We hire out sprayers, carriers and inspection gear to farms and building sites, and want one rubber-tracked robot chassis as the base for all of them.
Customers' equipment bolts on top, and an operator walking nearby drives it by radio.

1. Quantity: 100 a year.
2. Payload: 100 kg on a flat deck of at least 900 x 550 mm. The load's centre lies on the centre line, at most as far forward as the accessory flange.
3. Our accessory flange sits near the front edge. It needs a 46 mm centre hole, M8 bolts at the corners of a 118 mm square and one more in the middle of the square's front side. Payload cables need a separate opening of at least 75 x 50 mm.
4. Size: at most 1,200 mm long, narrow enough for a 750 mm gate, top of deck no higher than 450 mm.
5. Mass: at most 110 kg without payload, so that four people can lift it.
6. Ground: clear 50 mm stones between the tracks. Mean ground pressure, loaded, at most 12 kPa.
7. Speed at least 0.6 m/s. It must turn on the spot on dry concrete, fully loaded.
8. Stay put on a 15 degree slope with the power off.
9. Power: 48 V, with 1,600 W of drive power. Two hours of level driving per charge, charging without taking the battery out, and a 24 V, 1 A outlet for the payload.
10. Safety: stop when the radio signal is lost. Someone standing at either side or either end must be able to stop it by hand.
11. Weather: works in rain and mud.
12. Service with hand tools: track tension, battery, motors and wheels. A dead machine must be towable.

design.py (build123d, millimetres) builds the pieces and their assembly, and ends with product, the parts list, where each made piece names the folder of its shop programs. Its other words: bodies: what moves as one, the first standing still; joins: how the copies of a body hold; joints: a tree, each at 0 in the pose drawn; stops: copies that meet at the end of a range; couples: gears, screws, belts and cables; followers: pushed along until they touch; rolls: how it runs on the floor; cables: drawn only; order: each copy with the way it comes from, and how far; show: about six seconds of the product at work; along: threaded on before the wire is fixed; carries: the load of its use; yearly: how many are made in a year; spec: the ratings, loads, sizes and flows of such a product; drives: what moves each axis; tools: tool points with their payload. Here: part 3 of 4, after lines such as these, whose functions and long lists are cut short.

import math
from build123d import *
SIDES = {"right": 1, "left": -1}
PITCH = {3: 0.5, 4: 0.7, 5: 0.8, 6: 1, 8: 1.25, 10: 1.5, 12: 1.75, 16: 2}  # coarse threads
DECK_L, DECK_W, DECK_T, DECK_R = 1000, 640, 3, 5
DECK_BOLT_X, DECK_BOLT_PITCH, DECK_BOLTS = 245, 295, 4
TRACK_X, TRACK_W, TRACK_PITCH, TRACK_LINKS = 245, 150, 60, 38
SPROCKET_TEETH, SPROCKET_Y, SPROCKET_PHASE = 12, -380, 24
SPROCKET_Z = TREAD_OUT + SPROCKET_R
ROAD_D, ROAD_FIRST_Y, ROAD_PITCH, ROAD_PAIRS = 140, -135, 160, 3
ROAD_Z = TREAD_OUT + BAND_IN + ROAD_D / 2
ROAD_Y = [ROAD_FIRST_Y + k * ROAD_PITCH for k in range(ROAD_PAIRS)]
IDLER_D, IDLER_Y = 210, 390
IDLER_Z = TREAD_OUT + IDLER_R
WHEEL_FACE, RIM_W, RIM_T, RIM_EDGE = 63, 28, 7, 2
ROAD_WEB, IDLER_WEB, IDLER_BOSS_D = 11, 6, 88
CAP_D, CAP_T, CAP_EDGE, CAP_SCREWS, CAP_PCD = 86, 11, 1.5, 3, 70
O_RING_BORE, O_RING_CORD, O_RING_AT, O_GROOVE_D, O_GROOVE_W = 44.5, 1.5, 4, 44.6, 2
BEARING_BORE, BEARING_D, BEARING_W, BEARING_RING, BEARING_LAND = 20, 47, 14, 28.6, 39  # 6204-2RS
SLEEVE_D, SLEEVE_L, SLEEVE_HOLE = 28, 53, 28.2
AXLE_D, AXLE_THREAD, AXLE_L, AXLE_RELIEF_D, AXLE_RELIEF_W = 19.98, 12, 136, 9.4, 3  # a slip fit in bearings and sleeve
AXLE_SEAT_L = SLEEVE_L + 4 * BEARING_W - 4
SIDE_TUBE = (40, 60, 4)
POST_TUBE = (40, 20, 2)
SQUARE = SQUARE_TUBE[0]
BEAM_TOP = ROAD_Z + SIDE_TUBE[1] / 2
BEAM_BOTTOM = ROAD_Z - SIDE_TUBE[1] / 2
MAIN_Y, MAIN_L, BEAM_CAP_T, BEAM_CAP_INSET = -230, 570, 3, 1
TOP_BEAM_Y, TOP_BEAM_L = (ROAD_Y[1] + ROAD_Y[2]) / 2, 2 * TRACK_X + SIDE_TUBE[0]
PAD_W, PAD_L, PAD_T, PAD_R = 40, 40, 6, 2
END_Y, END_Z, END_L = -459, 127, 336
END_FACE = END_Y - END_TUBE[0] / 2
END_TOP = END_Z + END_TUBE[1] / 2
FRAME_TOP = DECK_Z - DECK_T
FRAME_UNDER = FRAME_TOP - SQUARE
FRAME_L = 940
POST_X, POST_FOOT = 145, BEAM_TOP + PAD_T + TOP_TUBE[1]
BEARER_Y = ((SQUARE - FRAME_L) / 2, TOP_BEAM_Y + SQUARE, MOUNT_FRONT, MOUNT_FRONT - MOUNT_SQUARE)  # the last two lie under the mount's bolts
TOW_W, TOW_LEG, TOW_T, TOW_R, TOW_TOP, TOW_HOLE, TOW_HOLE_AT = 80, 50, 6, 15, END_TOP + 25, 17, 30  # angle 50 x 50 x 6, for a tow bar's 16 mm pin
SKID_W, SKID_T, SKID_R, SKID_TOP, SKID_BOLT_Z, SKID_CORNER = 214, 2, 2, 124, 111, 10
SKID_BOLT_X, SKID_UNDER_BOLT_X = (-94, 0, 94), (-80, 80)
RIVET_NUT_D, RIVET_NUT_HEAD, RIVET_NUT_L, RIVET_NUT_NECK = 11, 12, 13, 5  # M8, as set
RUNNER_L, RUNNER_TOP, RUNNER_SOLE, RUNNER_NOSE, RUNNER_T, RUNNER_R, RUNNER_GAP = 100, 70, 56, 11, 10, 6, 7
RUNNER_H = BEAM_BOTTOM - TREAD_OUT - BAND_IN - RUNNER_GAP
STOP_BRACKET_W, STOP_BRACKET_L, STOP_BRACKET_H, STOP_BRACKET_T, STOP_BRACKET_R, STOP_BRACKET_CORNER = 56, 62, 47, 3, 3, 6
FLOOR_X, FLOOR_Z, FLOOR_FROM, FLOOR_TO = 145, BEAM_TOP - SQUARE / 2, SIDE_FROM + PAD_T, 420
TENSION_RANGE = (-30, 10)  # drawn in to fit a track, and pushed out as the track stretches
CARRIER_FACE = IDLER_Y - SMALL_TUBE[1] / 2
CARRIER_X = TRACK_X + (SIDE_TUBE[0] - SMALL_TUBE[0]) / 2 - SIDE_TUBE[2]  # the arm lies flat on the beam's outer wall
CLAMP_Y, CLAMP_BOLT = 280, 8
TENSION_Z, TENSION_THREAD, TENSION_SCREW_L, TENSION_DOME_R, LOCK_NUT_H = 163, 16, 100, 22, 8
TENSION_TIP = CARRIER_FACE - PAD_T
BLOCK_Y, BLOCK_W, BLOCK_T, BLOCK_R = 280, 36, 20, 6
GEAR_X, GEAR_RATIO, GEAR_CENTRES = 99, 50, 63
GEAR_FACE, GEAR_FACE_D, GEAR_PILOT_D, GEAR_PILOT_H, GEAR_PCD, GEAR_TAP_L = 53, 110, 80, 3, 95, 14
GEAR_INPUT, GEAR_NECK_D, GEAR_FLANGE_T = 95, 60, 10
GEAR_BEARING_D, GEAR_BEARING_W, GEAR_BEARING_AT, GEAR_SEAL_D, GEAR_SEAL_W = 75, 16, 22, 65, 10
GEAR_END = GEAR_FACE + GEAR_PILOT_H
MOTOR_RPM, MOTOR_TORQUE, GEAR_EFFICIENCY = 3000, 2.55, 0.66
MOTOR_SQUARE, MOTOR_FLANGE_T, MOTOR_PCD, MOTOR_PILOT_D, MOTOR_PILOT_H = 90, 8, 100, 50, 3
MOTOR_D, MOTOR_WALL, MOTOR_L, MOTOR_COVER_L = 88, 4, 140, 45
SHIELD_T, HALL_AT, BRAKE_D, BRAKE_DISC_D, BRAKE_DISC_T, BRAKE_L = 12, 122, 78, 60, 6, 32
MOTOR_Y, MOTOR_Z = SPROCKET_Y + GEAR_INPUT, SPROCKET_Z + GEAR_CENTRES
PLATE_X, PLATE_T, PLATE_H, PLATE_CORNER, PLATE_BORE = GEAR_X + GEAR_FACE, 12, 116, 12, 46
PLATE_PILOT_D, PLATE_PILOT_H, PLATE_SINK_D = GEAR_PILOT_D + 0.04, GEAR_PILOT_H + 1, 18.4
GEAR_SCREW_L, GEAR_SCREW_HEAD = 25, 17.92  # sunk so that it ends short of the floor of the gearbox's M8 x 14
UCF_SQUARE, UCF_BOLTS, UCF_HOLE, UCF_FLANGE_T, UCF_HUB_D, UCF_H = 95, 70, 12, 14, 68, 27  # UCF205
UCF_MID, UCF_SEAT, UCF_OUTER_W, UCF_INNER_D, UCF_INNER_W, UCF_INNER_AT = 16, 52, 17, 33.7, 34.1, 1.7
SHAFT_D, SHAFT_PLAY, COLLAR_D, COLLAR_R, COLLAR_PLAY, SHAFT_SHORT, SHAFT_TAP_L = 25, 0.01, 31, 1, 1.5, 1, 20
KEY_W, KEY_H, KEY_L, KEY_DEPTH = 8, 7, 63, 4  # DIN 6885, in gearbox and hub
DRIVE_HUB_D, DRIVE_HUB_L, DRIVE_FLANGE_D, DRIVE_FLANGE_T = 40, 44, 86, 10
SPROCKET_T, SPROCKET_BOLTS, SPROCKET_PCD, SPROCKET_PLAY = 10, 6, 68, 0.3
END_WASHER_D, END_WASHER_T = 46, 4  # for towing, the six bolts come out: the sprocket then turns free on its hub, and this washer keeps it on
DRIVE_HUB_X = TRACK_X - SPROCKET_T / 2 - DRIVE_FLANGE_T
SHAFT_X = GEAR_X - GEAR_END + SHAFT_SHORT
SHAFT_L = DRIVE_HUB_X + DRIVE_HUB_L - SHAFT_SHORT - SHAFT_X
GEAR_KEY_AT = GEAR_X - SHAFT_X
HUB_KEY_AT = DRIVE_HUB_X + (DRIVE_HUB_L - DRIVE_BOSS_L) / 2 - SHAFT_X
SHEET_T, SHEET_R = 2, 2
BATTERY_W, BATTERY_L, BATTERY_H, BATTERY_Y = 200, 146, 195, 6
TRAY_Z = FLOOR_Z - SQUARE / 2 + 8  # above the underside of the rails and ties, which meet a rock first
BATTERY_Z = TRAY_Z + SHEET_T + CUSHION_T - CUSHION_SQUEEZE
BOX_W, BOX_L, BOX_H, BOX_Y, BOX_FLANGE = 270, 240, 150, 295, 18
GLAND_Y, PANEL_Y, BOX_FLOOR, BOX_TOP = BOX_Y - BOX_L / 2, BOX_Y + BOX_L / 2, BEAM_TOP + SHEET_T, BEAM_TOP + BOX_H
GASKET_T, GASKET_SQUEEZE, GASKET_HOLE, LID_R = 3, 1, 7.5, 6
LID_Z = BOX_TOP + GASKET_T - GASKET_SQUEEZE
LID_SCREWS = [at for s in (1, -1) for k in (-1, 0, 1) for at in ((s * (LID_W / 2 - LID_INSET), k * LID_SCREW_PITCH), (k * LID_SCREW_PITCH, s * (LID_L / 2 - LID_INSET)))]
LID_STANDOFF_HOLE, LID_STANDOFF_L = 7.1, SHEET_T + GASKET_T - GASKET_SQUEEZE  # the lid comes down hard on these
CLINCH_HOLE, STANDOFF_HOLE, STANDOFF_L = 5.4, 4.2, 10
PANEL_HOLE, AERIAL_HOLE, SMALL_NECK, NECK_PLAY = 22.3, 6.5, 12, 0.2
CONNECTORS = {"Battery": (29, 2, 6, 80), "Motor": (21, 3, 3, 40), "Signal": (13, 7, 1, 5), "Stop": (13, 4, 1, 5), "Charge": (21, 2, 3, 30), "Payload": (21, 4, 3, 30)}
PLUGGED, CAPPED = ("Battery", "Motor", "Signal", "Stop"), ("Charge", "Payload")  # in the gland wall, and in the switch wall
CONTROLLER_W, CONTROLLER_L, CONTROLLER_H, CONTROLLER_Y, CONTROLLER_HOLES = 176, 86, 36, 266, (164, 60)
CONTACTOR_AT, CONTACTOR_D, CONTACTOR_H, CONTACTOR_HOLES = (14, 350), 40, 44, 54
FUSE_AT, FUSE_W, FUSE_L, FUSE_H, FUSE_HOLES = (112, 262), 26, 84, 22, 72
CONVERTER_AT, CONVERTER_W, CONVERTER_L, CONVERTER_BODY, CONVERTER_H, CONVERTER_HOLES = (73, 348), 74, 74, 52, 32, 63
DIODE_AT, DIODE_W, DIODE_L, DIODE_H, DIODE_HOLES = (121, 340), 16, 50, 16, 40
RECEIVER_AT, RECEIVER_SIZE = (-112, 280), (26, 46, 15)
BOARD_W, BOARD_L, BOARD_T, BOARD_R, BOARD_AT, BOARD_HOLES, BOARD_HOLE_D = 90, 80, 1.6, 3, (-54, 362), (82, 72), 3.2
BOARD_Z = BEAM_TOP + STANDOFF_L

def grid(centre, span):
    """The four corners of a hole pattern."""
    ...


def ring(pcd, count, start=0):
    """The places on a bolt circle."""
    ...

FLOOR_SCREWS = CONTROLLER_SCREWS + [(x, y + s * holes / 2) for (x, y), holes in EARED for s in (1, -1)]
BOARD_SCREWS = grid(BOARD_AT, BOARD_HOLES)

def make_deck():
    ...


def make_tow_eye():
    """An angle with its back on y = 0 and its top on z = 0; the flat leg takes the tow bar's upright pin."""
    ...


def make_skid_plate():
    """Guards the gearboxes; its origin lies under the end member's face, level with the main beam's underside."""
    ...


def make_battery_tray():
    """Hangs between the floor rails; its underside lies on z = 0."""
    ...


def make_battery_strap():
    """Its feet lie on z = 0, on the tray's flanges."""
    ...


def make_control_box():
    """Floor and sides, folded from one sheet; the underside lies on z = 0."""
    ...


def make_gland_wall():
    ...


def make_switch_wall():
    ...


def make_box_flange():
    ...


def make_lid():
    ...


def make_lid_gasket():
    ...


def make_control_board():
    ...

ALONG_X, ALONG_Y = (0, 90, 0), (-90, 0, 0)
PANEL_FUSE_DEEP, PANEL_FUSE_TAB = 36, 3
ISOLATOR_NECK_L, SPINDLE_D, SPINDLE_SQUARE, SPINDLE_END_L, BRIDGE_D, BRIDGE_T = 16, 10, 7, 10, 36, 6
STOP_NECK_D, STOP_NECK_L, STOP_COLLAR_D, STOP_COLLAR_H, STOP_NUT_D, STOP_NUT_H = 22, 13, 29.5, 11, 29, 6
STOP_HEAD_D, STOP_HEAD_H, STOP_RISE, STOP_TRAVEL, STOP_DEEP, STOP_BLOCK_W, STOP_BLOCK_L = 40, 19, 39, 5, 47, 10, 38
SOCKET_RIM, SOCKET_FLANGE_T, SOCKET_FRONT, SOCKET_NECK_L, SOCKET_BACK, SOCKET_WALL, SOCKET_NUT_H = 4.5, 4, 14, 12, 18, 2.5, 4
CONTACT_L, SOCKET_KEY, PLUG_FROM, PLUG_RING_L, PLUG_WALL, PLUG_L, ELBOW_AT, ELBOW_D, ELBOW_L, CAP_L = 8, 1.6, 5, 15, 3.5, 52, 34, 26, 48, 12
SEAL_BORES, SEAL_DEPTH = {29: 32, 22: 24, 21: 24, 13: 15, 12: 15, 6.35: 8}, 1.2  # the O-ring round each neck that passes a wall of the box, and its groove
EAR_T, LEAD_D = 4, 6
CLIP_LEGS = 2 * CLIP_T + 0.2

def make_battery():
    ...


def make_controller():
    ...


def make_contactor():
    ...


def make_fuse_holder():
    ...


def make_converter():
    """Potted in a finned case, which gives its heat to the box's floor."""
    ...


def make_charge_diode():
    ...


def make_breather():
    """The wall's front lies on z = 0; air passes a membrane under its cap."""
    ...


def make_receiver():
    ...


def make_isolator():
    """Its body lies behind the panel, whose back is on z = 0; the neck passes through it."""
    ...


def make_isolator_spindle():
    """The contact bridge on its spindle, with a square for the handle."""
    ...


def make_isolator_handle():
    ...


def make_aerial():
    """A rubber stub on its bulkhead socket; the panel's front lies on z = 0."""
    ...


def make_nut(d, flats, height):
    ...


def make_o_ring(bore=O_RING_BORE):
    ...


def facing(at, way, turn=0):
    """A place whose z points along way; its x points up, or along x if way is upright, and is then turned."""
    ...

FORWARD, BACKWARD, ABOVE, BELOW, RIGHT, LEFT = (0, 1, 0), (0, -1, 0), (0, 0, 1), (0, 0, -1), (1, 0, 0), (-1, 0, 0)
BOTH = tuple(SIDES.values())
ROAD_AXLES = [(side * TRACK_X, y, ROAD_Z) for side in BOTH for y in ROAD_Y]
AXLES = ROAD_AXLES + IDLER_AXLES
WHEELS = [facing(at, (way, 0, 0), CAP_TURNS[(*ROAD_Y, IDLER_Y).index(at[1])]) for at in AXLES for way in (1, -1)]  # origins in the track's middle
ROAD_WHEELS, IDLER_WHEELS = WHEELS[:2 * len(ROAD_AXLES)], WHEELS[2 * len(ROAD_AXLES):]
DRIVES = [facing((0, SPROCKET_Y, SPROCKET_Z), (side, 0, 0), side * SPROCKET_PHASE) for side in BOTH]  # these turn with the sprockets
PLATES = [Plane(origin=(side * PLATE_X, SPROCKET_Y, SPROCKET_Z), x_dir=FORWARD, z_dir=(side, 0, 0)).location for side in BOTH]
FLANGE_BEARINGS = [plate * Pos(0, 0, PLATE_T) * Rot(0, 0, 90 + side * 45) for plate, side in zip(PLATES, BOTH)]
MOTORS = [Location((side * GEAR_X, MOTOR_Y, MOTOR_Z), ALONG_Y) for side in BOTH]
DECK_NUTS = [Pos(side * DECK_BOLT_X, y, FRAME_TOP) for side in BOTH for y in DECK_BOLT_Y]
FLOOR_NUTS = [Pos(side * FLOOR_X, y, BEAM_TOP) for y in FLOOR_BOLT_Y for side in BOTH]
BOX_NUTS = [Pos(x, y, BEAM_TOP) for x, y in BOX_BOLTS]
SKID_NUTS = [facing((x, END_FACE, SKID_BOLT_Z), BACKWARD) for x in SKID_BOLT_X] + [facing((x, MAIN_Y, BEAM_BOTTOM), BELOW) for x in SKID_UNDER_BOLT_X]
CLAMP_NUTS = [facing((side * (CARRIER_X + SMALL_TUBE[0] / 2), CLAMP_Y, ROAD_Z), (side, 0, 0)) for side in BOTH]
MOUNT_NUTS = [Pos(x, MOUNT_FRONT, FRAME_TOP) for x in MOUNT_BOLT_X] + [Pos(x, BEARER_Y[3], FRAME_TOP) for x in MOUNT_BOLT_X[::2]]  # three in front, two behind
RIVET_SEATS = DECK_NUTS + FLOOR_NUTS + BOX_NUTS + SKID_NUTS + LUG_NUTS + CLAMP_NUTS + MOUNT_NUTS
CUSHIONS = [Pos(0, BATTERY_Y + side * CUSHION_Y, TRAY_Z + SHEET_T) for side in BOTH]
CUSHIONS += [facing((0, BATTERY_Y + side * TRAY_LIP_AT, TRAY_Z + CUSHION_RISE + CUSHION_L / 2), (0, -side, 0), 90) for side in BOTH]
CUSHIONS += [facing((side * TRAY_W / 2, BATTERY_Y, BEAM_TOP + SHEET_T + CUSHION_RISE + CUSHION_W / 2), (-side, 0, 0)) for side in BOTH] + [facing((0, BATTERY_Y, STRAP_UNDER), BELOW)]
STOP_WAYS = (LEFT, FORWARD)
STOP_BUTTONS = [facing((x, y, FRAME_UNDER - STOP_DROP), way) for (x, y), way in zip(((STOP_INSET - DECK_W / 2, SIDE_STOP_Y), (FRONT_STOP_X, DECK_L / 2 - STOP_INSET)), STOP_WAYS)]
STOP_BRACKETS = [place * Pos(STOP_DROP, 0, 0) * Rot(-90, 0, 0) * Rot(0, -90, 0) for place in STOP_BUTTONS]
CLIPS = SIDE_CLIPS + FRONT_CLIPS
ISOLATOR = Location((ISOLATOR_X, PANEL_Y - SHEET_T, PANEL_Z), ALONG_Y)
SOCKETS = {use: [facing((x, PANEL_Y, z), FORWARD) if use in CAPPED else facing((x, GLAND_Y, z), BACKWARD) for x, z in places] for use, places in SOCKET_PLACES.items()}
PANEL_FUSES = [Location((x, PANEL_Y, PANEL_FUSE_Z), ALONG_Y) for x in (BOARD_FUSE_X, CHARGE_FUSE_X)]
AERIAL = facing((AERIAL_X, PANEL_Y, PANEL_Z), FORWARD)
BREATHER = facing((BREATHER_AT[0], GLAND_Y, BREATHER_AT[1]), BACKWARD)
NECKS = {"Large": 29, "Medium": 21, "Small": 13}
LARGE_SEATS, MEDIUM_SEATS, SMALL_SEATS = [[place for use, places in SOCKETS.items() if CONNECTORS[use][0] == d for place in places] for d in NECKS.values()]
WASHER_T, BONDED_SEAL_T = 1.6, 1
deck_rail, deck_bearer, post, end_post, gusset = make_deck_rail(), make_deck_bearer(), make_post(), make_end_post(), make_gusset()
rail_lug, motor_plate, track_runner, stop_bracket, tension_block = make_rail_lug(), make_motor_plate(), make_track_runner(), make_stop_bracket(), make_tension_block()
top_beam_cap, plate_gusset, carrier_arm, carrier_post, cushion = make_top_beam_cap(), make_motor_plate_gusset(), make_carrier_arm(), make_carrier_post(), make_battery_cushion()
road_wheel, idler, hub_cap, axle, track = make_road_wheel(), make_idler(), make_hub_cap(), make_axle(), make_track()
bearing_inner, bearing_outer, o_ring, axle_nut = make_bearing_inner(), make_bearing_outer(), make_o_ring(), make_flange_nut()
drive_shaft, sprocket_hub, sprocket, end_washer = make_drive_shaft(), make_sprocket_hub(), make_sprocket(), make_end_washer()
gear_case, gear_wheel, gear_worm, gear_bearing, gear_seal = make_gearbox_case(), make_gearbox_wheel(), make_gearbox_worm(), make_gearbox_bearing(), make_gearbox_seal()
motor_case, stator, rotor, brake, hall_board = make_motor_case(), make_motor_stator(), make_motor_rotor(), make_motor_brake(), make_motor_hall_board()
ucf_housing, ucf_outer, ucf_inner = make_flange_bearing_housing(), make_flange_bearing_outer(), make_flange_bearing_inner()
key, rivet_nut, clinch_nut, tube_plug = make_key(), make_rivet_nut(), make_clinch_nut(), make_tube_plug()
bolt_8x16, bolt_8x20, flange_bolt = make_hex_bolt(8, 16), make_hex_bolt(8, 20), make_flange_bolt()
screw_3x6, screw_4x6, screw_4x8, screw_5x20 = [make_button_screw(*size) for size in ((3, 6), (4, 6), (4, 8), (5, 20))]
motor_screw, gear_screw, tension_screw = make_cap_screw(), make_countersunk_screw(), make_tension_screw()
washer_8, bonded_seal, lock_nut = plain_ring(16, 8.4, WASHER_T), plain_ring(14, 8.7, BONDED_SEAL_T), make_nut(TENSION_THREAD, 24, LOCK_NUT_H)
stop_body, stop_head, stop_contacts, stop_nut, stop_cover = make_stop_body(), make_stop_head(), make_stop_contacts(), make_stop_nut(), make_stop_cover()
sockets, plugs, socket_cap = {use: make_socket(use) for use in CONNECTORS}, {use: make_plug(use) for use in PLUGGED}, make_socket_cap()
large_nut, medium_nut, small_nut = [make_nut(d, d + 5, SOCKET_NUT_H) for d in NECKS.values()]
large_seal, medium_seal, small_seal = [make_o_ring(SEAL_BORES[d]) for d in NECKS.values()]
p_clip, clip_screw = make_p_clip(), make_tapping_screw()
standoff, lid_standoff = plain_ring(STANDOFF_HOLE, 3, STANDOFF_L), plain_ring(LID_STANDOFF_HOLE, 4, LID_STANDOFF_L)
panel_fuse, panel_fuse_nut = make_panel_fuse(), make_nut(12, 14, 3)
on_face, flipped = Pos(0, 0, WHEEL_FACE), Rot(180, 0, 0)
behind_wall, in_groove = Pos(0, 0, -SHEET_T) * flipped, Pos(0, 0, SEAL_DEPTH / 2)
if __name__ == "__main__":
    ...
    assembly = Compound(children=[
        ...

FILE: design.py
        Location((0, END_FACE, TOW_TOP)) * make_tow_eye(),  # Tow eye-1
        *[Location((side * POST_TUBE[0] / 2, END_Y, END_TOP)) * end_post for side in BOTH],  # End post
        *[Location((side * POST_X, TOP_BEAM_Y, POST_FOOT)) * post for side in BOTH],  # Post
        *[Location((0, y, FRAME_TOP - SQUARE / 2)) * deck_bearer for y in BEARER_Y],  # Deck bearer
        *[Location((side * DECK_BOLT_X, 0, FRAME_TOP - SQUARE / 2)) * deck_rail for side in BOTH],  # Deck rail
        *[Plane((side * POST_TUBE[0], END_Y - PAD_T / 2 + side * PAD_T / 2, FRAME_UNDER), (side, 0, 0), (0, -side, 0)).location * gusset for side in BOTH],  # Gusset
        *[Plane((side * TRACK_X - RUNNER_T / 2, MAIN_Y, BEAM_BOTTOM - RUNNER_H), FORWARD, RIGHT).location * track_runner for side in BOTH],  # Track runner
        *[place * stop_bracket for place in STOP_BRACKETS],  # Stop bracket
        *[Location((side * TRACK_X, BLOCK_Y + BLOCK_T, BEAM_TOP), (90, 0, 0)) * tension_block for side in BOTH],  # Tension block
        *[place * rivet_nut for place in RIVET_SEATS],  # Rivet nut
        *[Location((side * DECK_BOLT_X, end * FRAME_L / 2, FRAME_TOP - SQUARE / 2), (-90 * end, 0, 0)) * tube_plug for end in (1, -1) for side in BOTH],  # Tube plug
        *[Location((side * FLOOR_X, FLOOR_TO, FLOOR_Z), ALONG_Y) * tube_plug for side in BOTH],  # Tube plug
        Location((0, 0, FRAME_TOP)) * make_deck(),  # Deck-1
        *[place * Pos(0, 0, DECK_T) * bolt_8x16 for place in DECK_NUTS],  # Deck bolt
        Location((0, END_FACE, BEAM_BOTTOM)) * make_skid_plate(),  # Skid plate-1
        *[place * Pos(0, 0, SKID_T) * bolt_8x16 for place in SKID_NUTS],  # Skid bolt
        *[Location((side * CARRIER_X, CARRIER_FACE, ROAD_Z), (0, 90 - 90 * side, 0)) * carrier_arm for side in BOTH],  # Carrier arm
        *[Location((side * CARRIER_X, IDLER_Y, IDLER_Z)) * carrier_post for side in BOTH],  # Carrier post
        *[place * Pos(0, 0, SIDE_TUBE[2]) * washer_8 for place in CLAMP_NUTS],  # Clamp washer
        *[place * Pos(0, 0, SIDE_TUBE[2] + WASHER_T) * bolt_8x20 for place in CLAMP_NUTS],  # Clamp bolt
        *[facing((side * TRACK_X, TENSION_TIP - TENSION_SCREW_L, TENSION_Z), BACKWARD) * tension_screw for side in BOTH],  # Tension screw
        *[facing((side * TRACK_X, BLOCK_Y, TENSION_Z), BACKWARD) * lock_nut for side in BOTH],  # Lock nut
        *[Location(at, ALONG_X) * axle for at in AXLES],  # Axle
        *[place * on_face * road_wheel for place in ROAD_WHEELS],  # Road wheel
        *[place * on_face * idler for place in IDLER_WHEELS],  # Idler
        *[place * Pos(0, 0, SLEEVE_L / 2 + k * BEARING_W) * bearing_inner for place in WHEELS for k in range(2)],  # Bearing inner ring
        *[place * Pos(0, 0, SLEEVE_L / 2 + k * BEARING_W) * bearing_outer for place in WHEELS for k in range(2)],  # Bearing outer ring
        *[place * Pos(0, 0, SLEEVE_L / 2 + 2 * BEARING_W) * axle_nut for place in WHEELS],  # Axle nut
        *[place * on_face * hub_cap for place in WHEELS],  # Hub cap
        *[place * Pos(0, 0, WHEEL_FACE - O_RING_AT) * o_ring for place in WHEELS],  # O-ring
        *[place * Pos(x, y, WHEEL_FACE + CAP_T) * screw_5x20 for place in WHEELS for x, y in ring(CAP_PCD, CAP_SCREWS)],  # Cap screw
        *[Location((side * TRACK_X, 0, 0)) * track for side in BOTH],  # Track
        *[Location((side * GEAR_X, SPROCKET_Y, SPROCKET_Z)) * gear_case for side in BOTH],  # Gearbox case
        *[place * Pos(0, 0, GEAR_X) * gear_wheel for place in DRIVES],  # Gearbox wheel
        *[place * gear_worm for place in MOTORS],  # Gearbox worm
        *[place * Pos(0, 0, GEAR_X) * way * Pos(0, 0, GEAR_BEARING_AT) * gear_bearing for place in DRIVES for way in (Pos(), flipped)],  # Gearbox bearing
        *[place * Pos(0, 0, GEAR_X) * way * Pos(0, 0, GEAR_END - 1) * flipped * gear_seal for place in DRIVES for way in (Pos(), flipped)],  # Gearbox seal
        *[place * Pos(x, y, PLATE_T - (PLATE_SINK_D - GEAR_SCREW_HEAD) / 2) * gear_screw for place in PLATES for x, y in ring(GEAR_PCD, 4, 45)],  # Gearbox screw
        *[place * motor_case for place in MOTORS],  # Motor case
        *[place * stator for place in MOTORS],  # Motor stator
        *[place * rotor for place in MOTORS],  # Motor rotor
        *[place * Pos(0, 0, MOTOR_L) * brake for place in MOTORS],  # Motor brake
        *[place * Pos(0, 0, HALL_AT) * hall_board for place in MOTORS],  # Motor Hall board
        *[place * Pos(x, y, MOTOR_FLANGE_T) * motor_screw for place in MOTORS for x, y in ring(MOTOR_PCD, 4, 45)],  # Motor screw
        *[place * Pos(0, 0, SHAFT_X) * drive_shaft for place in DRIVES],  # Drive shaft
        *[place * Location((SHAFT_D / 2 - KEY_DEPTH, 0, SHAFT_X + GEAR_KEY_AT), ALONG_X) * key for place in DRIVES],  # Gearbox key
        *[place * Location((SHAFT_D / 2 - KEY_DEPTH, 0, SHAFT_X + HUB_KEY_AT), ALONG_X) * key for place in DRIVES],  # Hub key
        *[place * ucf_housing for place in FLANGE_BEARINGS],  # Flange bearing housing

        *[place * Pos(0, 0, UCF_MID) * ucf_outer for place in FLANGE_BEARINGS],  # Flange bearing outer ring
        *[place * Pos(0, 0, UCF_INNER_AT) * ucf_inner for place in FLANGE_BEARINGS],  # Flange bearing inner ring
        *[place * Pos(x, y, UCF_FLANGE_T) * flange_bolt for place in FLANGE_BEARINGS for x, y in grid((0, 0), (UCF_BOLTS, UCF_BOLTS))],  # Bearing bolt
        *[place * Pos(0, 0, DRIVE_HUB_X) * sprocket_hub for place in DRIVES],  # Sprocket hub
        *[place * Pos(0, 0, TRACK_X - SPROCKET_T / 2) * sprocket for place in DRIVES],  # Sprocket
        *[place * Pos(x, y, TRACK_X + SPROCKET_T / 2) * bolt_8x20 for place in DRIVES for x, y in ring(SPROCKET_PCD, SPROCKET_BOLTS)],  # Sprocket bolt
        *[place * Pos(0, 0, DRIVE_HUB_X + DRIVE_HUB_L) * end_washer for place in DRIVES],  # End washer
        *[place * Pos(0, 0, DRIVE_HUB_X + DRIVE_HUB_L + END_WASHER_T) * bolt_8x20 for place in DRIVES],  # End bolt
        Location((0, BATTERY_Y, TRAY_Z)) * make_battery_tray(),  # Battery tray-1
        *[place * cushion for place in CUSHIONS],  # Battery cushion
        Location((0, BATTERY_Y, BATTERY_Z)) * make_battery(),  # Battery-1
        Location((0, BATTERY_Y, BEAM_TOP + SHEET_T)) * make_battery_strap(),  # Battery strap-1
        *[place * Pos(0, 0, SHEET_T) * bolt_8x16 for place in FLOOR_NUTS[:4]],  # Tray bolt
        *[place * Pos(0, 0, 2 * SHEET_T) * bolt_8x20 for place in FLOOR_NUTS[4:]],  # Strap bolt
        Location((0, BOX_Y, BEAM_TOP)) * make_control_box(),  # Control box-1
        Location((0, GLAND_Y + SHEET_T, BEAM_TOP), (90, 0, 0)) * make_gland_wall(),  # Gland wall-1
        Location((0, PANEL_Y, BEAM_TOP), (90, 0, 0)) * make_switch_wall(),  # Switch wall-1
        Location((0, BOX_Y, BOX_TOP - SHEET_T)) * make_box_flange(),  # Box flange-1
        *[place * Pos(0, 0, SHEET_T) * bonded_seal for place in BOX_NUTS],  # Sealing washer
        *[place * Pos(0, 0, SHEET_T + BONDED_SEAL_T) * bolt_8x16 for place in BOX_NUTS],  # Box bolt
        *[facing((x, y, BEAM_TOP), BELOW) * clinch_nut for x, y in FLOOR_SCREWS],  # Clinch nut
        *[Location((x, BOX_Y + y, BOX_TOP - SHEET_T)) * lid_standoff for x, y in LID_SCREWS],  # Lid standoff
        *[Location((x, y, BEAM_TOP)) * standoff for x, y in BOARD_SCREWS],  # Standoff
        Location((*BOARD_AT, BOARD_Z)) * make_control_board(),  # Control board-1
        *[Location((x, y, BOARD_Z + BOARD_T)) * screw_3x6 for x, y in BOARD_SCREWS],  # Board screw
        Location((0, CONTROLLER_Y, BOX_FLOOR)) * make_controller(),  # Motor controller-1
        Location((*CONTACTOR_AT, BOX_FLOOR), (0, 0, 90)) * make_contactor(),  # Contactor-1
        Location((*FUSE_AT, BOX_FLOOR)) * make_fuse_holder(),  # Fuse holder-1
        Location((*CONVERTER_AT, BOX_FLOOR)) * make_converter(),  # Converter-1
        Location((*DIODE_AT, BOX_FLOOR)) * make_charge_diode(),  # Charge diode-1
        Location((*RECEIVER_AT, BOX_FLOOR)) * make_receiver(),  # Receiver-1
        *[Location((x, y, BOX_FLOOR + EAR_T)) * screw_4x8 for x, y in FLOOR_SCREWS],  # Box screw
        Location((0, BOX_Y, BOX_TOP - GASKET_SQUEEZE / 2)) * make_lid_gasket(),  # Lid gasket-1
        Location((0, BOX_Y, LID_Z)) * make_lid(),  # Lid-1
        *[Location((x, BOX_Y + y, LID_Z + SHEET_T)) * screw_4x6 for x, y in LID_SCREWS],  # Lid screw
        *[place * stop_body for place in STOP_BUTTONS],  # Stop button body
        *[place * stop_head for place in STOP_BUTTONS],  # Stop button head
        *[place * stop_contacts for place in STOP_BUTTONS],  # Stop button contacts
        *[place * stop_nut for place in STOP_BUTTONS],  # Stop button nut
        *[place * stop_cover for place in STOP_BUTTONS],  # Stop button cover
        *[place * p_clip for place in CLIPS],  # P-clip
        *[place * Pos(0, 0, CLIP_LEGS) * clip_screw for place in CLIPS],  # Clip screw
        ISOLATOR * make_isolator(),  # Isolator body-1
        ISOLATOR * make_isolator_spindle(),  # Isolator spindle-1
        ISOLATOR * make_isolator_handle(),  # Isolator handle-1
        ISOLATOR * Pos(0, 0, SHEET_T) * make_nut(22, 26, 2.5),  # Isolator nut-1
        *[place * sockets["Battery"] for place in SOCKETS["Battery"]],  # Battery socket shell
        *[place * sockets["Motor"] for place in SOCKETS["Motor"]],  # Motor socket shell
        *[place * sockets["Signal"] for place in SOCKETS["Signal"]],  # Signal socket shell
        *[place * sockets["Stop"] for place in SOCKETS["Stop"]],  # Stop socket shell
        *[place * sockets["Charge"] for place in SOCKETS["Charge"]],  # Charge socket shell
        *[place * sockets["Payload"] for place in SOCKETS["Payload"]],  # Payload socket shell
        *[place * plugs["Battery"] for place in SOCKETS["Battery"]],  # Battery plug
        *[place * plugs["Motor"] for place in SOCKETS["Motor"]],  # Motor plug
        *[place * plugs["Signal"] for place in SOCKETS["Signal"]],  # Signal plug
        *[place * plugs["Stop"] for place in SOCKETS["Stop"]],  # Stop plug
        *[place * socket_cap for use in CAPPED for place in SOCKETS[use]],  # Socket cap
        *[place * behind_wall * large_nut for place in LARGE_SEATS],  # Large socket nut
        *[place * behind_wall * medium_nut for place in MEDIUM_SEATS],  # Medium socket nut
        *[place * behind_wall * small_nut for place in SMALL_SEATS],  # Small socket nut
        *[place * in_groove * large_seal for place in LARGE_SEATS],  # Large O-ring
        *[place * in_groove * medium_seal for place in (*MEDIUM_SEATS, ISOLATOR * flipped)],  # Medium O-ring
        *[place * in_groove * small_seal for place in (*SMALL_SEATS, BREATHER, *PANEL_FUSES)],  # Small O-ring
        *[place * panel_fuse for place in PANEL_FUSES],  # Panel fuse
        *[place * behind_wall * panel_fuse_nut for place in PANEL_FUSES],  # Panel fuse nut
        BREATHER * make_breather(),  # Breather-1
        BREATHER * behind_wall * make_nut(SMALL_NECK, 15, 2.8),  # Breather nut-1
        AERIAL * make_aerial(),  # Aerial-1
        AERIAL * in_groove * make_o_ring(SEAL_BORES[6.35]),  # Aerial O-ring-1
        AERIAL * behind_wall * make_nut(6.35, 8, 2),  # Aerial nut-1
    ])


# ---------------------------------------------------------------- product

def copies(name, *numbers):
    return [f"{name}-{n}" for n in numbers]


def share(name, k, each):
    """The k-th lot of so many copies, counted from 0."""
    return copies(name, *range(k * each + 1, (k + 1) * each + 1))


def every(name, count):
    return share(name, 0, count)


def put(names, way=ABOVE, travel=60):
    return {"put": names if isinstance(names, list) else [names], "from": list(way), "travel": travel}


def made(folder, material, finish, threads=()):
    return {"folder": folder, "material": material, "finish": finish, **({"threads": list(threads)} if threads else {})}


def bought(name, material, finish, grams, threads=()):
    return {"bought": name, "material": material, "finish": finish, "grams": grams, **({"threads": list(threads)} if threads else {})}


def thread(d, start, end, male=False, pitch=None):
    return {"male": male, "d": d, "pitch": pitch or PITCH[d], "from": list(start), "to": list(end)}


def tapped(d, places, start, end):
    return [thread(d, (x, y, start), (x, y, end)) for x, y in places]


def neck(d, pitch, start, end, male=True):
    return [thread(d, (0, 0, start), (0, 0, end), male, pitch)]


STEEL, BLACK = "mild steel S235", "#2c2e2c paint"
DARK_STEEL = "blackened steel"  # black oxide on axles and shafts; hubs, washers and bolts have black zinc
GEARBOX = "worm gearbox NMRV063, 50:1, 25 mm hollow shaft, 90 mm motor flange"  # with the 14 mm input; sold for 100 N m at 2800 rpm and 135 N m at 1400
MOTOR = "brushless brake motor 48 V 800 W 3000 rpm, Hall sensors, spring-applied brake 4 N m 24 V 20 W, flying leads in glands"
FLANGE_BEARING = "flanged bearing unit UCF205, shaft 25, bolts 70 apart"
STOP = "emergency stop button 22 mm, 40 mm head, twist release, 2 NC, with sealed rear cover and cord grip"
BATTERY_SWITCH = "sealed battery isolator switch 48 V 100 A, 22 mm neck"
SMALL_FUSE = "sealed panel fuse holder 5 x 20, 12 mm neck, with ceramic fuse 8 A"
VENT = "membrane breather plug M12, IP67"
SHAFT_KEY = f"parallel key DIN6885 A {KEY_W} x {KEY_H} x {KEY_L}, steel C45"
STUB = "stub aerial 2.4 GHz on an SMA bulkhead socket"
PLAIN_STEEL = ("Tow eye", "Deck rail", "Deck bearer", "Post", "End post", "Gusset", "End member", "Main beam", "Beam cap", "Side beam", "Axle sleeve", "Top beam", "Top beam cap", "Pad",
               "Floor rail", "Floor tie", "Rail lug", "Track runner", "Stop bracket", "Skid plate", "Carrier arm", "Carrier post", "Battery tray", "Battery strap")

pieces = {
    **{name: made(name.lower().replace(" ", "_"), STEEL, BLACK) for name in PLAIN_STEEL},
    "Motor plate": made("motor_plate", STEEL, BLACK, tapped(10, ring(UCF_BOLTS * math.sqrt(2), 4), PLATE_T, 0)),
    "Tension block": made("tension_block", STEEL, BLACK, tapped(TENSION_THREAD, [(0, TENSION_Z - BEAM_TOP)], BLOCK_T, 0)),
    "Road wheel": made("road_wheel", "aluminium A356", BLACK, tapped(5, ring(CAP_PCD, CAP_SCREWS), 0, -ROAD_WEB)),
    "Idler": made("idler", "aluminium A356", BLACK, tapped(5, ring(CAP_PCD, CAP_SCREWS), 0, -ROAD_WEB)),
    "Hub cap": made("hub_cap", "aluminium 6061-T6", BLACK),
    "Axle": made("axle", "steel C45", DARK_STEEL, [thread(AXLE_THREAD, (0, 0, end * AXLE_L / 2), (0, 0, end * (AXLE_SEAT_L / 2 + AXLE_RELIEF_W)), True) for end in (1, -1)]),
    "Drive shaft": made("drive_shaft", "alloy steel 42CrMo4", DARK_STEEL, tapped(8, [(0, 0)], SHAFT_L, SHAFT_L - SHAFT_TAP_L)),  # from bar that is sold hardened and tempered
    "Sprocket hub": made("sprocket_hub", "steel C45", DARK_STEEL, tapped(8, ring(SPROCKET_PCD, SPROCKET_BOLTS), DRIVE_FLANGE_T, 0)),
    "Sprocket": made("sprocket", "structural steel S355", BLACK),
    "End washer": made("end_washer", STEEL, DARK_STEEL),
    "Battery cushion": made("battery_cushion", "foam", "black rubber"),
    **{name: made(name.lower().replace(" ", "_"), "aluminium 5052-H32", BLACK) for name in ("Deck", "Control box", "Gland wall", "Switch wall", "Box flange", "Lid")},
    "Lid gasket": made("lid_gasket", "foam", "black rubber"),
    "Control board": made("control_board", "FR4", "green plastic"),
    "Motor plate gusset": made("motor_plate_gusset", STEEL, BLACK),
    "Track": bought("rubber track 150 x 60 x 38 links, endless steel-corded drive belt", "rubber", "#1e1f20 rubber", 8000),
    "Gearbox case": bought(GEARBOX, "aluminium A380", "#474a48 paint", 3000, [thread(8, (side * GEAR_FACE, y, z), (side * (GEAR_FACE - GEAR_TAP_L), y, z)) for y, z in ring(GEAR_PCD, 4, 45) for side in BOTH]
                           + [thread(6, (x, GEAR_INPUT, GEAR_CENTRES + z), (x, GEAR_INPUT - GEAR_FLANGE_T, GEAR_CENTRES + z)) for x, z in ring(MOTOR_PCD, 4, 45)]),
    "Gearbox wheel": bought(GEARBOX, "phosphor bronze", "bronze", 2050),
    "Gearbox worm": bought(GEARBOX, "case-hardening steel 16MnCr5", "bright steel", 590),
    "Gearbox bearing": bought(GEARBOX, "bearing steel 100Cr6", "bright steel", 245),
    "Gearbox seal": bought(GEARBOX, "rubber NBR", "black rubber", 35),
    "Motor case": bought(MOTOR, "aluminium A380", BLACK, 850),
    "Motor stator": bought(MOTOR, "electrical steel M270-35A", "copper", 1650),
    "Motor rotor": bought(MOTOR, "steel C45", "bright steel", 850),
    "Motor brake": bought(MOTOR, STEEL, "zinc steel", 630),
    "Motor Hall board": bought(MOTOR, "FR4", "green plastic", 20),
    "Flange bearing housing": bought(FLANGE_BEARING, "cast iron", BLACK, 640),
    "Flange bearing outer ring": bought(FLANGE_BEARING, "bearing steel 100Cr6", "bright steel", 105),
    "Flange bearing inner ring": bought(FLANGE_BEARING, "bearing steel 100Cr6", "bright steel", 86),
    "Bearing inner ring": {"bought": "BEARING 6204", "grams": 35},
    "Bearing outer ring": {"bought": "BEARING 6204", "grams": 71},
    "O-ring": {"bought": f"ORING {O_RING_BORE}x{O_RING_CORD}"},
    "Axle nut": bought("flange nut M12, smooth, class 8, zinc plated, DIN 6923", "steel, class 8", "zinc steel", 22, neck(AXLE_THREAD, None, 0, 12, False)),
    "Gearbox key": bought(SHAFT_KEY, "steel C45", "bright steel", 27),
    "Hub key": bought(SHAFT_KEY, "steel C45", "bright steel", 27),
    "Rivet nut": bought("countersunk blind rivet nut M8 for walls of 1.5 to 3.5, steel, as set", "zinc steel", "zinc steel", 5.3, neck(8, None, -RIVET_NUT_NECK, -RIVET_NUT_L, False)),
    "Tube plug": bought("tube end plug or cap, plug for tube 30 x 30 x 1-2.5", "polyethylene", "black plastic", 5),
    "Deck bolt": {"bought": "ISO4017 M8x16", "finish": DARK_STEEL},
    "Skid bolt": {"bought": "ISO4017 M8x16", "finish": DARK_STEEL},
    "Lug bolt": {"bought": "ISO4017 M8x20"},
    "Tray bolt": {"bought": "ISO4017 M8x16"},
    "Strap bolt": {"bought": "ISO4017 M8x20"},
    "Box bolt": {"bought": "ISO4017 M8x16"},
    "End bolt": {"bought": "ISO4017 M8x20", "finish": DARK_STEEL},
    "Sprocket bolt": {"bought": "ISO4017 M8x20", "finish": DARK_STEEL},
    "Clamp bolt": {"bought": "ISO4017 M8x20", "finish": DARK_STEEL},
    "Clamp washer": {"bought": "ISO7089 M8", "finish": DARK_STEEL},
    "Bearing bolt": bought("hex flange bolt M10 x 25, class 8.8, zinc plated, DIN 6921", "steel, class 8.8", DARK_STEEL, 30, neck(10, None, -3, -25)),
    "Tension screw": bought("hexagon pressure screw M16 x 100 with domed end, fully threaded, class 8.8, zinc plated", "steel, class 8.8", "zinc steel", 196, neck(TENSION_THREAD, None, 0, -TENSION_SCREW_L)),
    "Lock nut": {"bought": "ISO4035 M16"},
    "Gearbox screw": {"bought": f"ISO10642 M8x{GEAR_SCREW_L}"},
    "Motor screw": {"bought": "ISO4762 M6x16"},
    "Cap screw": {"bought": "ISO7380 M5x20", "finish": "bright steel"},
    "Box screw": {"bought": "ISO7380 M4x8"},
    "Lid screw": {"bought": "ISO7380 M4x6"},
    "Board screw": {"bought": "ISO7380 M3x6"},
    "Clinch nut": {"bought": "CLINCH M4"},
    "Standoff": {"bought": f"STANDOFF M3x{STANDOFF_L}"},
    "Lid standoff": {"bought": f"STANDOFF M4x{LID_STANDOFF_L}"},
    "Sealing washer": bought("bonded washer M8, 8.7 x 14 x 1, steel ring with a nitrile lip, as tightened", "zinc steel", "zinc steel", 0.55),
    "Battery": bought("sealed lithium iron phosphate battery pack 48 V 20 Ah, IP65, 15 cells, 60 A and 100 A for 10 s, with protection board, thermistor and two handles", "ABS", "#202428 plastic", 9500),
    "Motor controller": bought("two-channel brushless motor controller 48 V, 2 x 20 A, 2 x 40 A peak, with enable input", "aluminium 6063-T6", "aluminium", 750),
    "Contactor": bought("sealed DC contactor 100 A, coil 24 V 4 W, with auxiliary contact and pre-charge resistor", "PA6-GF30", "black plastic", 190),
    "Fuse holder": bought("bolt-down fuse holder with fuse 60 A 58 V", "PA6-GF30", "black plastic", 70),
    "Converter": bought("potted DC-DC converter, 30 to 75 V in, 24 V 5 A out, 95 % efficient, current-limited", "aluminium A380", "aluminium", 260),
    "Charge diode": bought("blocking diode module 100 V 20 A on an insulated base", "PA6-GF30", "black plastic", 25),
    "Receiver": bought("radio receiver 2.4 GHz, 6 channels on one PPM line, with failsafe, 5 V 40 mA", "ABS", "black plastic", 15),
    "Stop button body": bought(STOP, "PA6", "yellow plastic", 14, neck(STOP_NECK_D, 1.5, -0.5, -STOP_NECK_L)),
    "Stop button head": bought(STOP, "PA6", "red plastic", 14),
    "Stop button contacts": bought(STOP, "PA6", "grey plastic", 28),
    "Stop button nut": bought(STOP, "PA6", "grey plastic", 4, neck(STOP_NECK_D, 1.5, -STOP_BRACKET_T, -STOP_BRACKET_T - STOP_NUT_H, False)),
    "Stop button cover": bought(STOP, "PA6", "black plastic", 18),
    "P-clip": {**bought("nylon P-clip 6 mm, 10 wide, M4, black", "pa6", "black plastic", 0.65), "flexible": True},
    "Clip screw": {"bought": "TAPPING 4.2x13"},
    "Isolator body": bought(BATTERY_SWITCH, "PA6-GF30", "black plastic", 80, neck(22, 1, 0, ISOLATOR_NECK_L)),
    "Isolator spindle": bought(BATTERY_SWITCH, "PA6-GF30", "black plastic", 30),
    "Isolator handle": bought(BATTERY_SWITCH, "PA6-GF30", "red plastic", 12),
    "Isolator nut": bought(BATTERY_SWITCH, "brass C360", "nickel", 5, neck(22, 1, 0, 2.5, False)),
    "Panel fuse": bought(SMALL_FUSE, "PA6-GF30", "black plastic", 7, neck(12, 1, 0, -10)),
    "Panel fuse nut": bought(SMALL_FUSE, "PA6-GF30", "black plastic", 0.3, neck(12, 1, 0, 3, False)),
    "Aerial": bought(STUB, "ABS", "black plastic", 9, neck(6.35, 0.7, 0, -10)),
    "Aerial nut": bought(STUB, "brass C360", "brass", 0.5, neck(6.35, 0.7, 0, 2, False)),
    "Aerial O-ring": {"bought": f"ORING {SEAL_BORES[6.35]}x{O_RING_CORD}"},
    "Breather": bought(VENT, "PA6", "black plastic", 3.5, neck(SMALL_NECK, 1.5, 0, -10)),
    "Breather nut": bought(VENT, "PA6", "black plastic", 0.3, neck(SMALL_NECK, 1.5, 0, 2.8, False)),
    "Socket cap": bought("sealing screw cap for a 21 mm round connector, IP68", "PA6", "black plastic", 4.5, neck(CONNECTORS["Charge"][0], 1, PLUG_FROM, SOCKET_FRONT, False)),
}
CONNECTOR_GRAMS = {29: (35, 75, 1.8), 21: (17, 30, 1.1), 13: (7, 12, 0.7)}  # socket, plug and nut
for use, (d, ways, _, amperes) in CONNECTORS.items():
    socket, plug = ("male", "female") if use == "Battery" else ("female", "male")
    pieces[f"{use} socket shell"] = bought(f"sealed round panel socket {d} mm, {ways} {socket} contacts, {amperes} A, IP68", "PA6", "black plastic", CONNECTOR_GRAMS[d][0],
                                           neck(d, 1, 0, -SOCKET_NECK_L) + neck(d, 1, SOCKET_FLANGE_T, SOCKET_FRONT))
    if use in PLUGGED:
        pieces[f"{use} plug"] = bought(f"sealed round cable plug {d} mm with cord grip, {ways} {plug} contacts, {amperes} A, IP68", "PA6", "black plastic", CONNECTOR_GRAMS[d][1], neck(d, 1, PLUG_FROM, SOCKET_FRONT, False))
for size, d in NECKS.items():
    pieces[f"{size} socket nut"] = bought(f"panel nut of a {d} mm round connector", "PA6", "black plastic", CONNECTOR_GRAMS[d][2], neck(d, 1, 0, SOCKET_NUT_H, False))
    pieces[f"{size} O-ring"] = {"bought": f"ORING {SEAL_BORES[d]}x{O_RING_CORD}"}

bodies, joints, couples, followers, stops, drives, joins = {"frame": ["Main beam-1"]}, [], [], [], [], [], []
ROLLING = [-1, 0, 0]  # a wheel that turns about this axis rolls forward
RATED = round(MOTOR_TORQUE * GEAR_RATIO * GEAR_EFFICIENCY)
SCREW_RANGE = [mm * 360 / PITCH[TENSION_THREAD] for mm in (BLOCK_Y - LOCK_NUT_H - TENSION_TIP - 1, TENSION_RANGE[1])]
RIVET_NUTS = iter(every("Rivet nut", len(RIVET_SEATS)))
IN_DECK_RAILS, IN_FLOOR_RAILS, IN_TIES, IN_END_MEMBER, UNDER_MAIN_BEAM, IN_MAIN_BEAM, IN_TOP_BEAM, IN_CARRIERS, IN_MOUNT_BEARERS = [
    [next(RIVET_NUTS) for _ in lot] for lot in (DECK_NUTS, FLOOR_NUTS, BOX_NUTS, SKID_BOLT_X, SKID_UNDER_BOLT_X, BOTH, BOTH, CLAMP_NUTS, MOUNT_NUTS)]


def join(first, others, how):
    joins.extend([first, other, how] for other in others)


def wheel_name(k):
    return f"Road wheel-{k + 1}" if k < len(ROAD_WHEELS) else f"Idler-{k + 1 - len(ROAD_WHEELS)}"


for k, (hand, side) in enumerate(SIDES.items()):
    n, idler_axle = k + 1, len(ROAD_AXLES) + k
    # The welds in steel are MIG fillet or flare welds
    join(f"Side beam-{n}", ["Main beam-1", *share("Axle sleeve", k, ROAD_PAIRS), f"Pad-{n}", f"Tension block-{n}"], "weld")
    join(f"Floor rail-{n}", [*every("Floor tie", 2), *copies("Rail lug", n, n + 2)], "weld")
    join(f"Track runner-{n}", ["Main beam-1", f"Side beam-{n}"], "weld")
    join("Top beam-1", [f"Pad-{n}", f"Post-{n}"], "weld")
    join(f"Top beam cap-{n}", ["Top beam-1", f"Side beam-{n}"], "weld")
    join(f"Motor plate-{n}", ["Main beam-1", "End member-1"], "weld")
    join(f"Motor plate gusset-{n}", ["Main beam-1", f"Motor plate-{n}"], "weld")
    join(f"End post-{n}", ["End member-1", "Deck bearer-1", f"Gusset-{n}"], "weld")
    join(f"Deck rail-{n}", every("Deck bearer", len(BEARER_Y)), "weld")
    join(f"Carrier post-{n}", [f"Carrier arm-{n}", f"Axle sleeve-{idler_axle + 1}", f"Pad-{n + 2}"], "weld")
    joins += [[f"Beam cap-{n}", "Main beam-1", "weld"], [f"Post-{n}", "Deck bearer-2", "weld"], [f"Gusset-{n}", "Deck bearer-1", "weld"]]
    join(f"Deck rail-{n}", IN_DECK_RAILS[k * DECK_BOLTS:n * DECK_BOLTS], "crimp")  # the collar that a rivet nut folds behind the wall is left off
    join(f"Carrier arm-{n}", [IN_CARRIERS[k]], "crimp")
    join(f"Floor rail-{n}", IN_FLOOR_RAILS[k::2], "crimp")
    join(f"Floor tie-{n}", IN_TIES[2 * k:2 * n], "crimp")
    join(f"Deck rail-{n}", copies("Tube plug", n, n + 2), "press")
    join(f"Floor rail-{n}", copies("Tube plug", n + 4), "press")

    bodies[f"{hand} sprocket"] = [f"{name}-{n}" for name in ("Sprocket", "Sprocket hub", "Drive shaft", "Gearbox wheel", "Gearbox key", "Hub key", "Flange bearing inner ring", "End washer", "End bolt")]
    bodies[f"{hand} sprocket"] += share("Sprocket bolt", k, SPROCKET_BOLTS)
    bodies[f"{hand} rotor"] = [f"Motor rotor-{n}", f"Gearbox worm-{n}"]
    bodies[f"{hand} carrier"] = [f"Carrier post-{n}", f"Carrier arm-{n}", f"Pad-{n + 2}", f"Axle sleeve-{idler_axle + 1}", f"Axle-{idler_axle + 1}", IN_CARRIERS[k], f"Clamp bolt-{n}", f"Clamp washer-{n}"]
    bodies[f"{hand} carrier"] += share("Axle nut", idler_axle, 2) + share("Bearing inner ring", idler_axle, 4)
    bodies[f"{hand} tension screw"] = [f"Tension screw-{n}"]
    joints += [
        {"name": f"{hand} track", "type": "hinge", "on": "frame", "moves": f"{hand} sprocket", "at": [side * TRACK_X, SPROCKET_Y, SPROCKET_Z], "axis": ROLLING},
        {"name": f"{hand} motor", "type": "hinge", "on": "frame", "moves": f"{hand} rotor", "at": [side * GEAR_X, MOTOR_Y, MOTOR_Z], "axis": FORWARD},
        {"name": f"{hand} adjuster", "type": "screw", "on": "frame", "moves": f"{hand} tension screw", "at": [side * TRACK_X, BLOCK_Y, TENSION_Z], "axis": FORWARD,
         "pitch": PITCH[TENSION_THREAD], "range": SCREW_RANGE, "comes_out": True, "holds_by": [f"Lock nut-{n}", f"Tension screw-{n}"]},
        {"name": f"{hand} tension", "type": "slide", "on": "frame", "moves": f"{hand} carrier", "at": [side * CARRIER_X, CLAMP_Y, ROAD_Z], "axis": FORWARD,
         "range": TENSION_RANGE, "holds_by": [f"Clamp washer-{n}", f"Side beam-{n}"]},
    ]
    couples.append({"follows": f"{hand} motor", "drive": f"{hand} track", "ratio": GEAR_RATIO, "between": [f"Gearbox worm-{n}", f"Gearbox wheel-{n}"], "unit": True})
    followers.append({"joint": f"{hand} tension", "between": [f"Pad-{n + 2}", f"Tension screw-{n}"], "toward": -1})  # the track pulls the carrier onto the screw
    stops += [{"joint": f"{hand} tension", "at": end, "between": [f"Clamp bolt-{n}", f"Side beam-{n}"]} for end in TENSION_RANGE]
    drives.append({"joint": f"{hand} track", "by": [f"Motor stator-{n}", f"Motor rotor-{n}"], "rated": RATED, "peak": 2 * RATED, "speed": MOTOR_RPM * 6 / GEAR_RATIO, "brake": True})

for k, place in enumerate(WHEELS):
    at = AXLES[k // 2]
    hand, n = ("right", 1) if at[0] > 0 else ("left", 2)
    name = f"{hand} {'outer' if place.z_axis.direction.X * at[0] > 0 else 'inner'} " + (f"road wheel {ROAD_Y.index(at[1]) + 1}" if at in ROAD_AXLES else "idler")
    bodies[name] = [wheel_name(k), f"Hub cap-{k + 1}", f"O-ring-{k + 1}", *share("Bearing outer ring", k, 2), *share("Cap screw", k, CAP_SCREWS)]
    joints.append({"name": name, "type": "hinge", "on": "frame" if at in ROAD_AXLES else f"{hand} carrier", "moves": name, "at": list((place * Pos(0, 0, WHEEL_FACE - RIM_W / 2)).position), "axis": ROLLING})
    couples.append({"follows": name, "drive": f"{hand} track", "between": [wheel_name(k), f"Sprocket-{n}"], "belt": f"Track-{n}"})  # the road wheels only roll on the track's lower run
    join(wheel_name(k), share("Bearing outer ring", k, 2), "press")

for k in range(len(AXLES)):
    join(f"Axle sleeve-{k + 1}", [f"Axle-{k + 1}"], "glue")  # retaining compound, so that either nut comes off by itself; the nuts take 30 N m

CLINCH_NUTS, LID_STANDOFFS = every("Clinch nut", len(FLOOR_SCREWS)), every("Lid standoff", len(LID_SCREWS))
join("End member-1", IN_END_MEMBER, "crimp")
join("Main beam-1", UNDER_MAIN_BEAM + IN_MAIN_BEAM, "crimp")
join("Top beam-1", IN_TOP_BEAM, "crimp")
join("Deck bearer-3", IN_MOUNT_BEARERS[:3], "crimp")
join("Deck bearer-4", IN_MOUNT_BEARERS[3:], "crimp")
join("Tow eye-1", ["End member-1", *every("End post", 2)], "weld")
joins += [["End post-1", "End post-2", "weld"], ["Stop bracket-1", "Deck rail-2", "weld"], ["Stop bracket-2", "Deck bearer-3", "weld"]]
for piece in ("Control box-1", "Box flange-1"):  # TIG, watertight all round
    join(piece, ["Gland wall-1", "Switch wall-1"], "weld")
join("Control box-1", ["Box flange-1"], "weld")
join("Control box-1", CLINCH_NUTS + every("Standoff", 4), "press")  # self-clinching: the sheet flows into a groove in each shank
join("Box flange-1", LID_STANDOFFS, "press")
join("Control box-1", ["Receiver-1"], "glue")  # double-sided foam tape
TRAY_CUSHIONS, STRAP_CUSHIONS = every("Battery cushion", 4), copies("Battery cushion", 5, 6, 7)
join("Battery tray-1", TRAY_CUSHIONS, "glue")
join("Battery strap-1", STRAP_CUSHIONS, "glue")
for n, (name, place) in enumerate(zip(("stop", "front stop"), STOP_BUTTONS), 1):
    bodies[f"{name} button"] = [f"Stop button head-{n}"]
    joints.append({"name": name, "type": "slide", "on": "frame", "moves": f"{name} button", "at": list(place.position), "axis": list(-place.z_axis.direction),
                   "range": [0, STOP_TRAVEL], "holds_by": [f"Stop button head-{n}", f"Stop button body-{n}"]})
bodies["isolator handle"] = ["Isolator spindle-1", "Isolator handle-1"]
join("Isolator spindle-1", ["Isolator handle-1"], "press")
joints += [
    {"name": "isolator", "type": "hinge", "on": "frame", "moves": "isolator handle", "at": list(ISOLATOR.position), "axis": FORWARD, "range": [0, 90], "holds_by": ["Isolator spindle-1", "Isolator body-1"]},  # off at 0
]

# Order of assembly: the frame is welded, reamed and coated first, and the inner wheels go on while its middle is empty.
# Each track is hooked on its sprocket and swung over the drawn-in inner idler before the outer wheels go on, so that no guide lug has to climb a wheel.
# Every lead to the box unplugs at its wall. With the deck off, battery and box come out alone, and either motor after battery and tray;
# with the chassis on stands and all seven plugs drawn, the floor frame drops out on its four bolts to reach the inner wheels.
# Bolts, screws and axle nuts go in with medium thread locker, which also seals the screws in the box's floor.
OUTWARD = list(enumerate((RIGHT, LEFT)))
order = [put("Main beam-1"), put("Beam cap-1", RIGHT), put("Beam cap-2", LEFT), put(every("Side beam", 2), FORWARD)]

order += [put(share("Axle sleeve", k, ROAD_PAIRS), way) for k, way in OUTWARD]
order += [put(every("Track runner", 2), BELOW), put(every("Tension block", 2)), put(every("Pad", 2)), put("Top beam-1"), put("Top beam cap-1", RIGHT), put("Top beam cap-2", LEFT),
          put(every("Motor plate", 2), BACKWARD), put(every("Motor plate gusset", 2)), put("End member-1", BACKWARD),
          put("End post-1"), put("End post-2"), put("Tow eye-1", BACKWARD), put(every("Post", 2)), put(every("Deck bearer", len(BEARER_Y))), put(every("Deck rail", 2)), put(every("Gusset", 2), BACKWARD),
          put(every("Stop bracket", 2), BELOW), put(IN_DECK_RAILS + IN_MOUNT_BEARERS, travel=30), put(IN_END_MEMBER, BACKWARD), put(IN_MAIN_BEAM, FORWARD), put(UNDER_MAIN_BEAM + IN_TOP_BEAM, BELOW),
          put(copies("Tube plug", 1, 2), FORWARD), put(copies("Tube plug", 3, 4), BACKWARD)]
for k, way in OUTWARD:
    n = k + 1
    order += [
        {"group": f"carrier {n}", "steps": [put(f"Carrier post-{n}"), put(f"Carrier arm-{n}", BACKWARD), put(f"Axle sleeve-{len(ROAD_AXLES) + n}", way), put(f"Pad-{n + 2}", BACKWARD), put(IN_CARRIERS[k], way)]},
        put(f"@carrier {n}", FORWARD, 160), put(f"Clamp washer-{n}", way), put(f"Clamp bolt-{n}", way),
        {"group": f"adjuster {n}", "steps": [put(f"Tension screw-{n}"), put(f"Lock nut-{n}", FORWARD, 100)]},
        {"put": [f"@adjuster {n}"], "path": [[0, -85, 0], [0, 0, 80]]},
        put([f"Axle-{a + 1}" for a, at in enumerate(AXLES) if at[0] * way[0] > 0], way, 110),
    ]
outer_wheels = []
for k in range(len(WHEELS)):
    way, back = OUTWARD[k % 2][1], OUTWARD[1 - k % 2][1]
    steps = outer_wheels if way[0] * AXLES[k // 2][0] > 0 else order
    steps += [
        {"group": f"wheel {k + 1}", "steps": [put(wheel_name(k)), *[put([f"Bearing inner ring-{b}", f"Bearing outer ring-{b}"], way) for b in (2 * k + 1, 2 * k + 2)]]},
        put(f"@wheel {k + 1}", way), put(f"Axle nut-{k + 1}", way),
        {"group": f"cap {k + 1}", "steps": [put(f"Hub cap-{k + 1}"), put(f"O-ring-{k + 1}", back, 20)]},
        put(f"@cap {k + 1}", way), put(share("Cap screw", k, CAP_SCREWS), way),
    ]
for k, way in OUTWARD:
    n, radial = k + 1, tuple(DRIVES[k].x_axis.direction)
    order += [
        {"group": f"gearmotor {n}", "steps": [
            put([f"Gearbox case-{n}", f"Gearbox wheel-{n}", f"Gearbox worm-{n}", *share("Gearbox bearing", k, 2), *share("Gearbox seal", k, 2)]),
            put([f"Motor {part}-{n}" for part in ("case", "stator", "rotor", "brake", "Hall board")], FORWARD), put(share("Motor screw", k, 4), FORWARD, 200)]},
        {"put": [f"@gearmotor {n}"], "path": [[-5 * way[0], 0, 0], [0, 16, 0], [0, 0, 370]]}, put(share("Gearbox screw", k, 4), way),
        {"group": f"shaft {n}", "steps": [put(f"Drive shaft-{n}"), put(f"Gearbox key-{n}", radial)]}, put(f"@shaft {n}", way, 140),
        put([f"Flange bearing {part}-{n}" for part in ("housing", "outer ring", "inner ring")], way, 130), put(share("Bearing bolt", k, 4), way),
        put(f"Hub key-{n}", radial), put(f"Sprocket hub-{n}", way), put(f"Sprocket-{n}", way), put(share("Sprocket bolt", k, SPROCKET_BOLTS), way), put(f"End washer-{n}", way), put(f"End bolt-{n}", way),
    ]
# Each part in a wall of the box goes in with its O-ring, and takes its nut from the other side
in_walls, through_walls = [], [("Breather-1", "Small O-ring-5", "Breather nut-1", -1), ("Aerial-1", "Aerial O-ring-1", "Aerial nut-1", 1)]
through_walls += [(f"Panel fuse-{n}", f"Small O-ring-{n + 5}", f"Panel fuse nut-{n}", 1) for n in (1, 2)]
for size, d in NECKS.items():
    shells = [(shell, 1 if use in CAPPED else -1) for use in CONNECTORS if CONNECTORS[use][0] == d for shell in every(f"{use} socket shell", len(SOCKETS[use]))]
    through_walls += [(shell, f"{size} O-ring-{n}", f"{size} socket nut-{n}", end) for n, (shell, end) in enumerate(shells, 1)]
for part, seal, nut, end in through_walls:
    in_walls += [put(seal, (0, end, 0), 20), put(part, (0, end, 0), 40), put(nut, (0, -end, 0), PANEL_FUSE_DEEP if "fuse" in nut else 20)]
order += [
    {"put": every("Track", 2), "in_place": "wound"},  # endless, and laid round with the idlers drawn in
    *outer_wheels,
    {"group": "floor", "steps": [
        put(every("Floor tie", 2)), put("Floor rail-1", RIGHT), put("Floor rail-2", LEFT), put(every("Rail lug", 2), BACKWARD), put(copies("Rail lug", 3, 4)),
        put(IN_FLOOR_RAILS + IN_TIES), put(copies("Tube plug", 5, 6), FORWARD),
        put("Battery tray-1", travel=160), put(every("Tray bolt", 4)), put(TRAY_CUSHIONS)]},
    put("@floor", BELOW, 250), put(every("Lug bolt", 2), FORWARD), put(copies("Lug bolt", 3, 4), BELOW),
    put("Skid plate-1", BELOW), put(every("Skid bolt", 3), BACKWARD), put(copies("Skid bolt", 4, 5), BELOW),
    {"group": "box", "steps": [
        put("Control box-1"), put("Gland wall-1", BACKWARD), put("Switch wall-1", FORWARD), put("Box flange-1"),
        put(CLINCH_NUTS, BELOW, 20), put(every("Standoff", 4) + LID_STANDOFFS, BELOW, 20),
        put(["Motor controller-1", "Contactor-1", "Fuse holder-1", "Converter-1", "Charge diode-1", "Receiver-1", "Control board-1"], travel=160),
        put(every("Box screw", len(FLOOR_SCREWS)) + every("Board screw", 4), travel=160),
        *in_walls, put(every("Socket cap", 2), FORWARD, 20),
        put("Medium O-ring-5", BACKWARD, 20), put(["Isolator body-1", "Isolator spindle-1"], BACKWARD, 30), put("Isolator nut-1", FORWARD, 30), put("Isolator handle-1", FORWARD, 30)]},
    {"put": ["@box"], "path": [[0, 0, 10], [0, 400, 0]]}, put(every("Sealing washer", 4), travel=160), put(every("Box bolt", 4), travel=160),
    *[{"put": [name], "path": [[0, 0, 10], [0, 400, 0]]} for name in ("Lid gasket-1", "Lid-1")],  # in under the deck's bearers
    put(every("Lid screw", len(LID_SCREWS)), travel=30),
]
for n, way in enumerate(STOP_WAYS, 1):
    back = [-v for v in way]
    order += [put([f"Stop button body-{n}", f"Stop button head-{n}"], way, 30), put(f"Stop button nut-{n}", back, 20), put(f"Stop button contacts-{n}", back, 20), put(f"Stop button cover-{n}", back, 50)]
order += [
    put(every("P-clip", len(CLIPS)), BELOW, 20), put(every("Clip screw", len(CLIPS)), BELOW, 20),
    {"put": [plug for use in PLUGGED[1:] for plug in every(f"{use} plug", 2)], "path": [[0, -100, 0], [0, 0, 220]]},
    put("Battery-1", travel=320),
    {"group": "strap", "steps": [put("Battery strap-1"), put(STRAP_CUSHIONS, BELOW)]}, put("@strap", travel=280), put(every("Strap bolt", 2), travel=30),
    {"put": ["Battery plug-1"], "path": [[0, -40, 0], [0, 0, 115], [0, -15, 0], [0, 0, 100]]},
    put("Deck-1"), put(every("Deck bolt", len(DECK_NUTS)), travel=30),
]
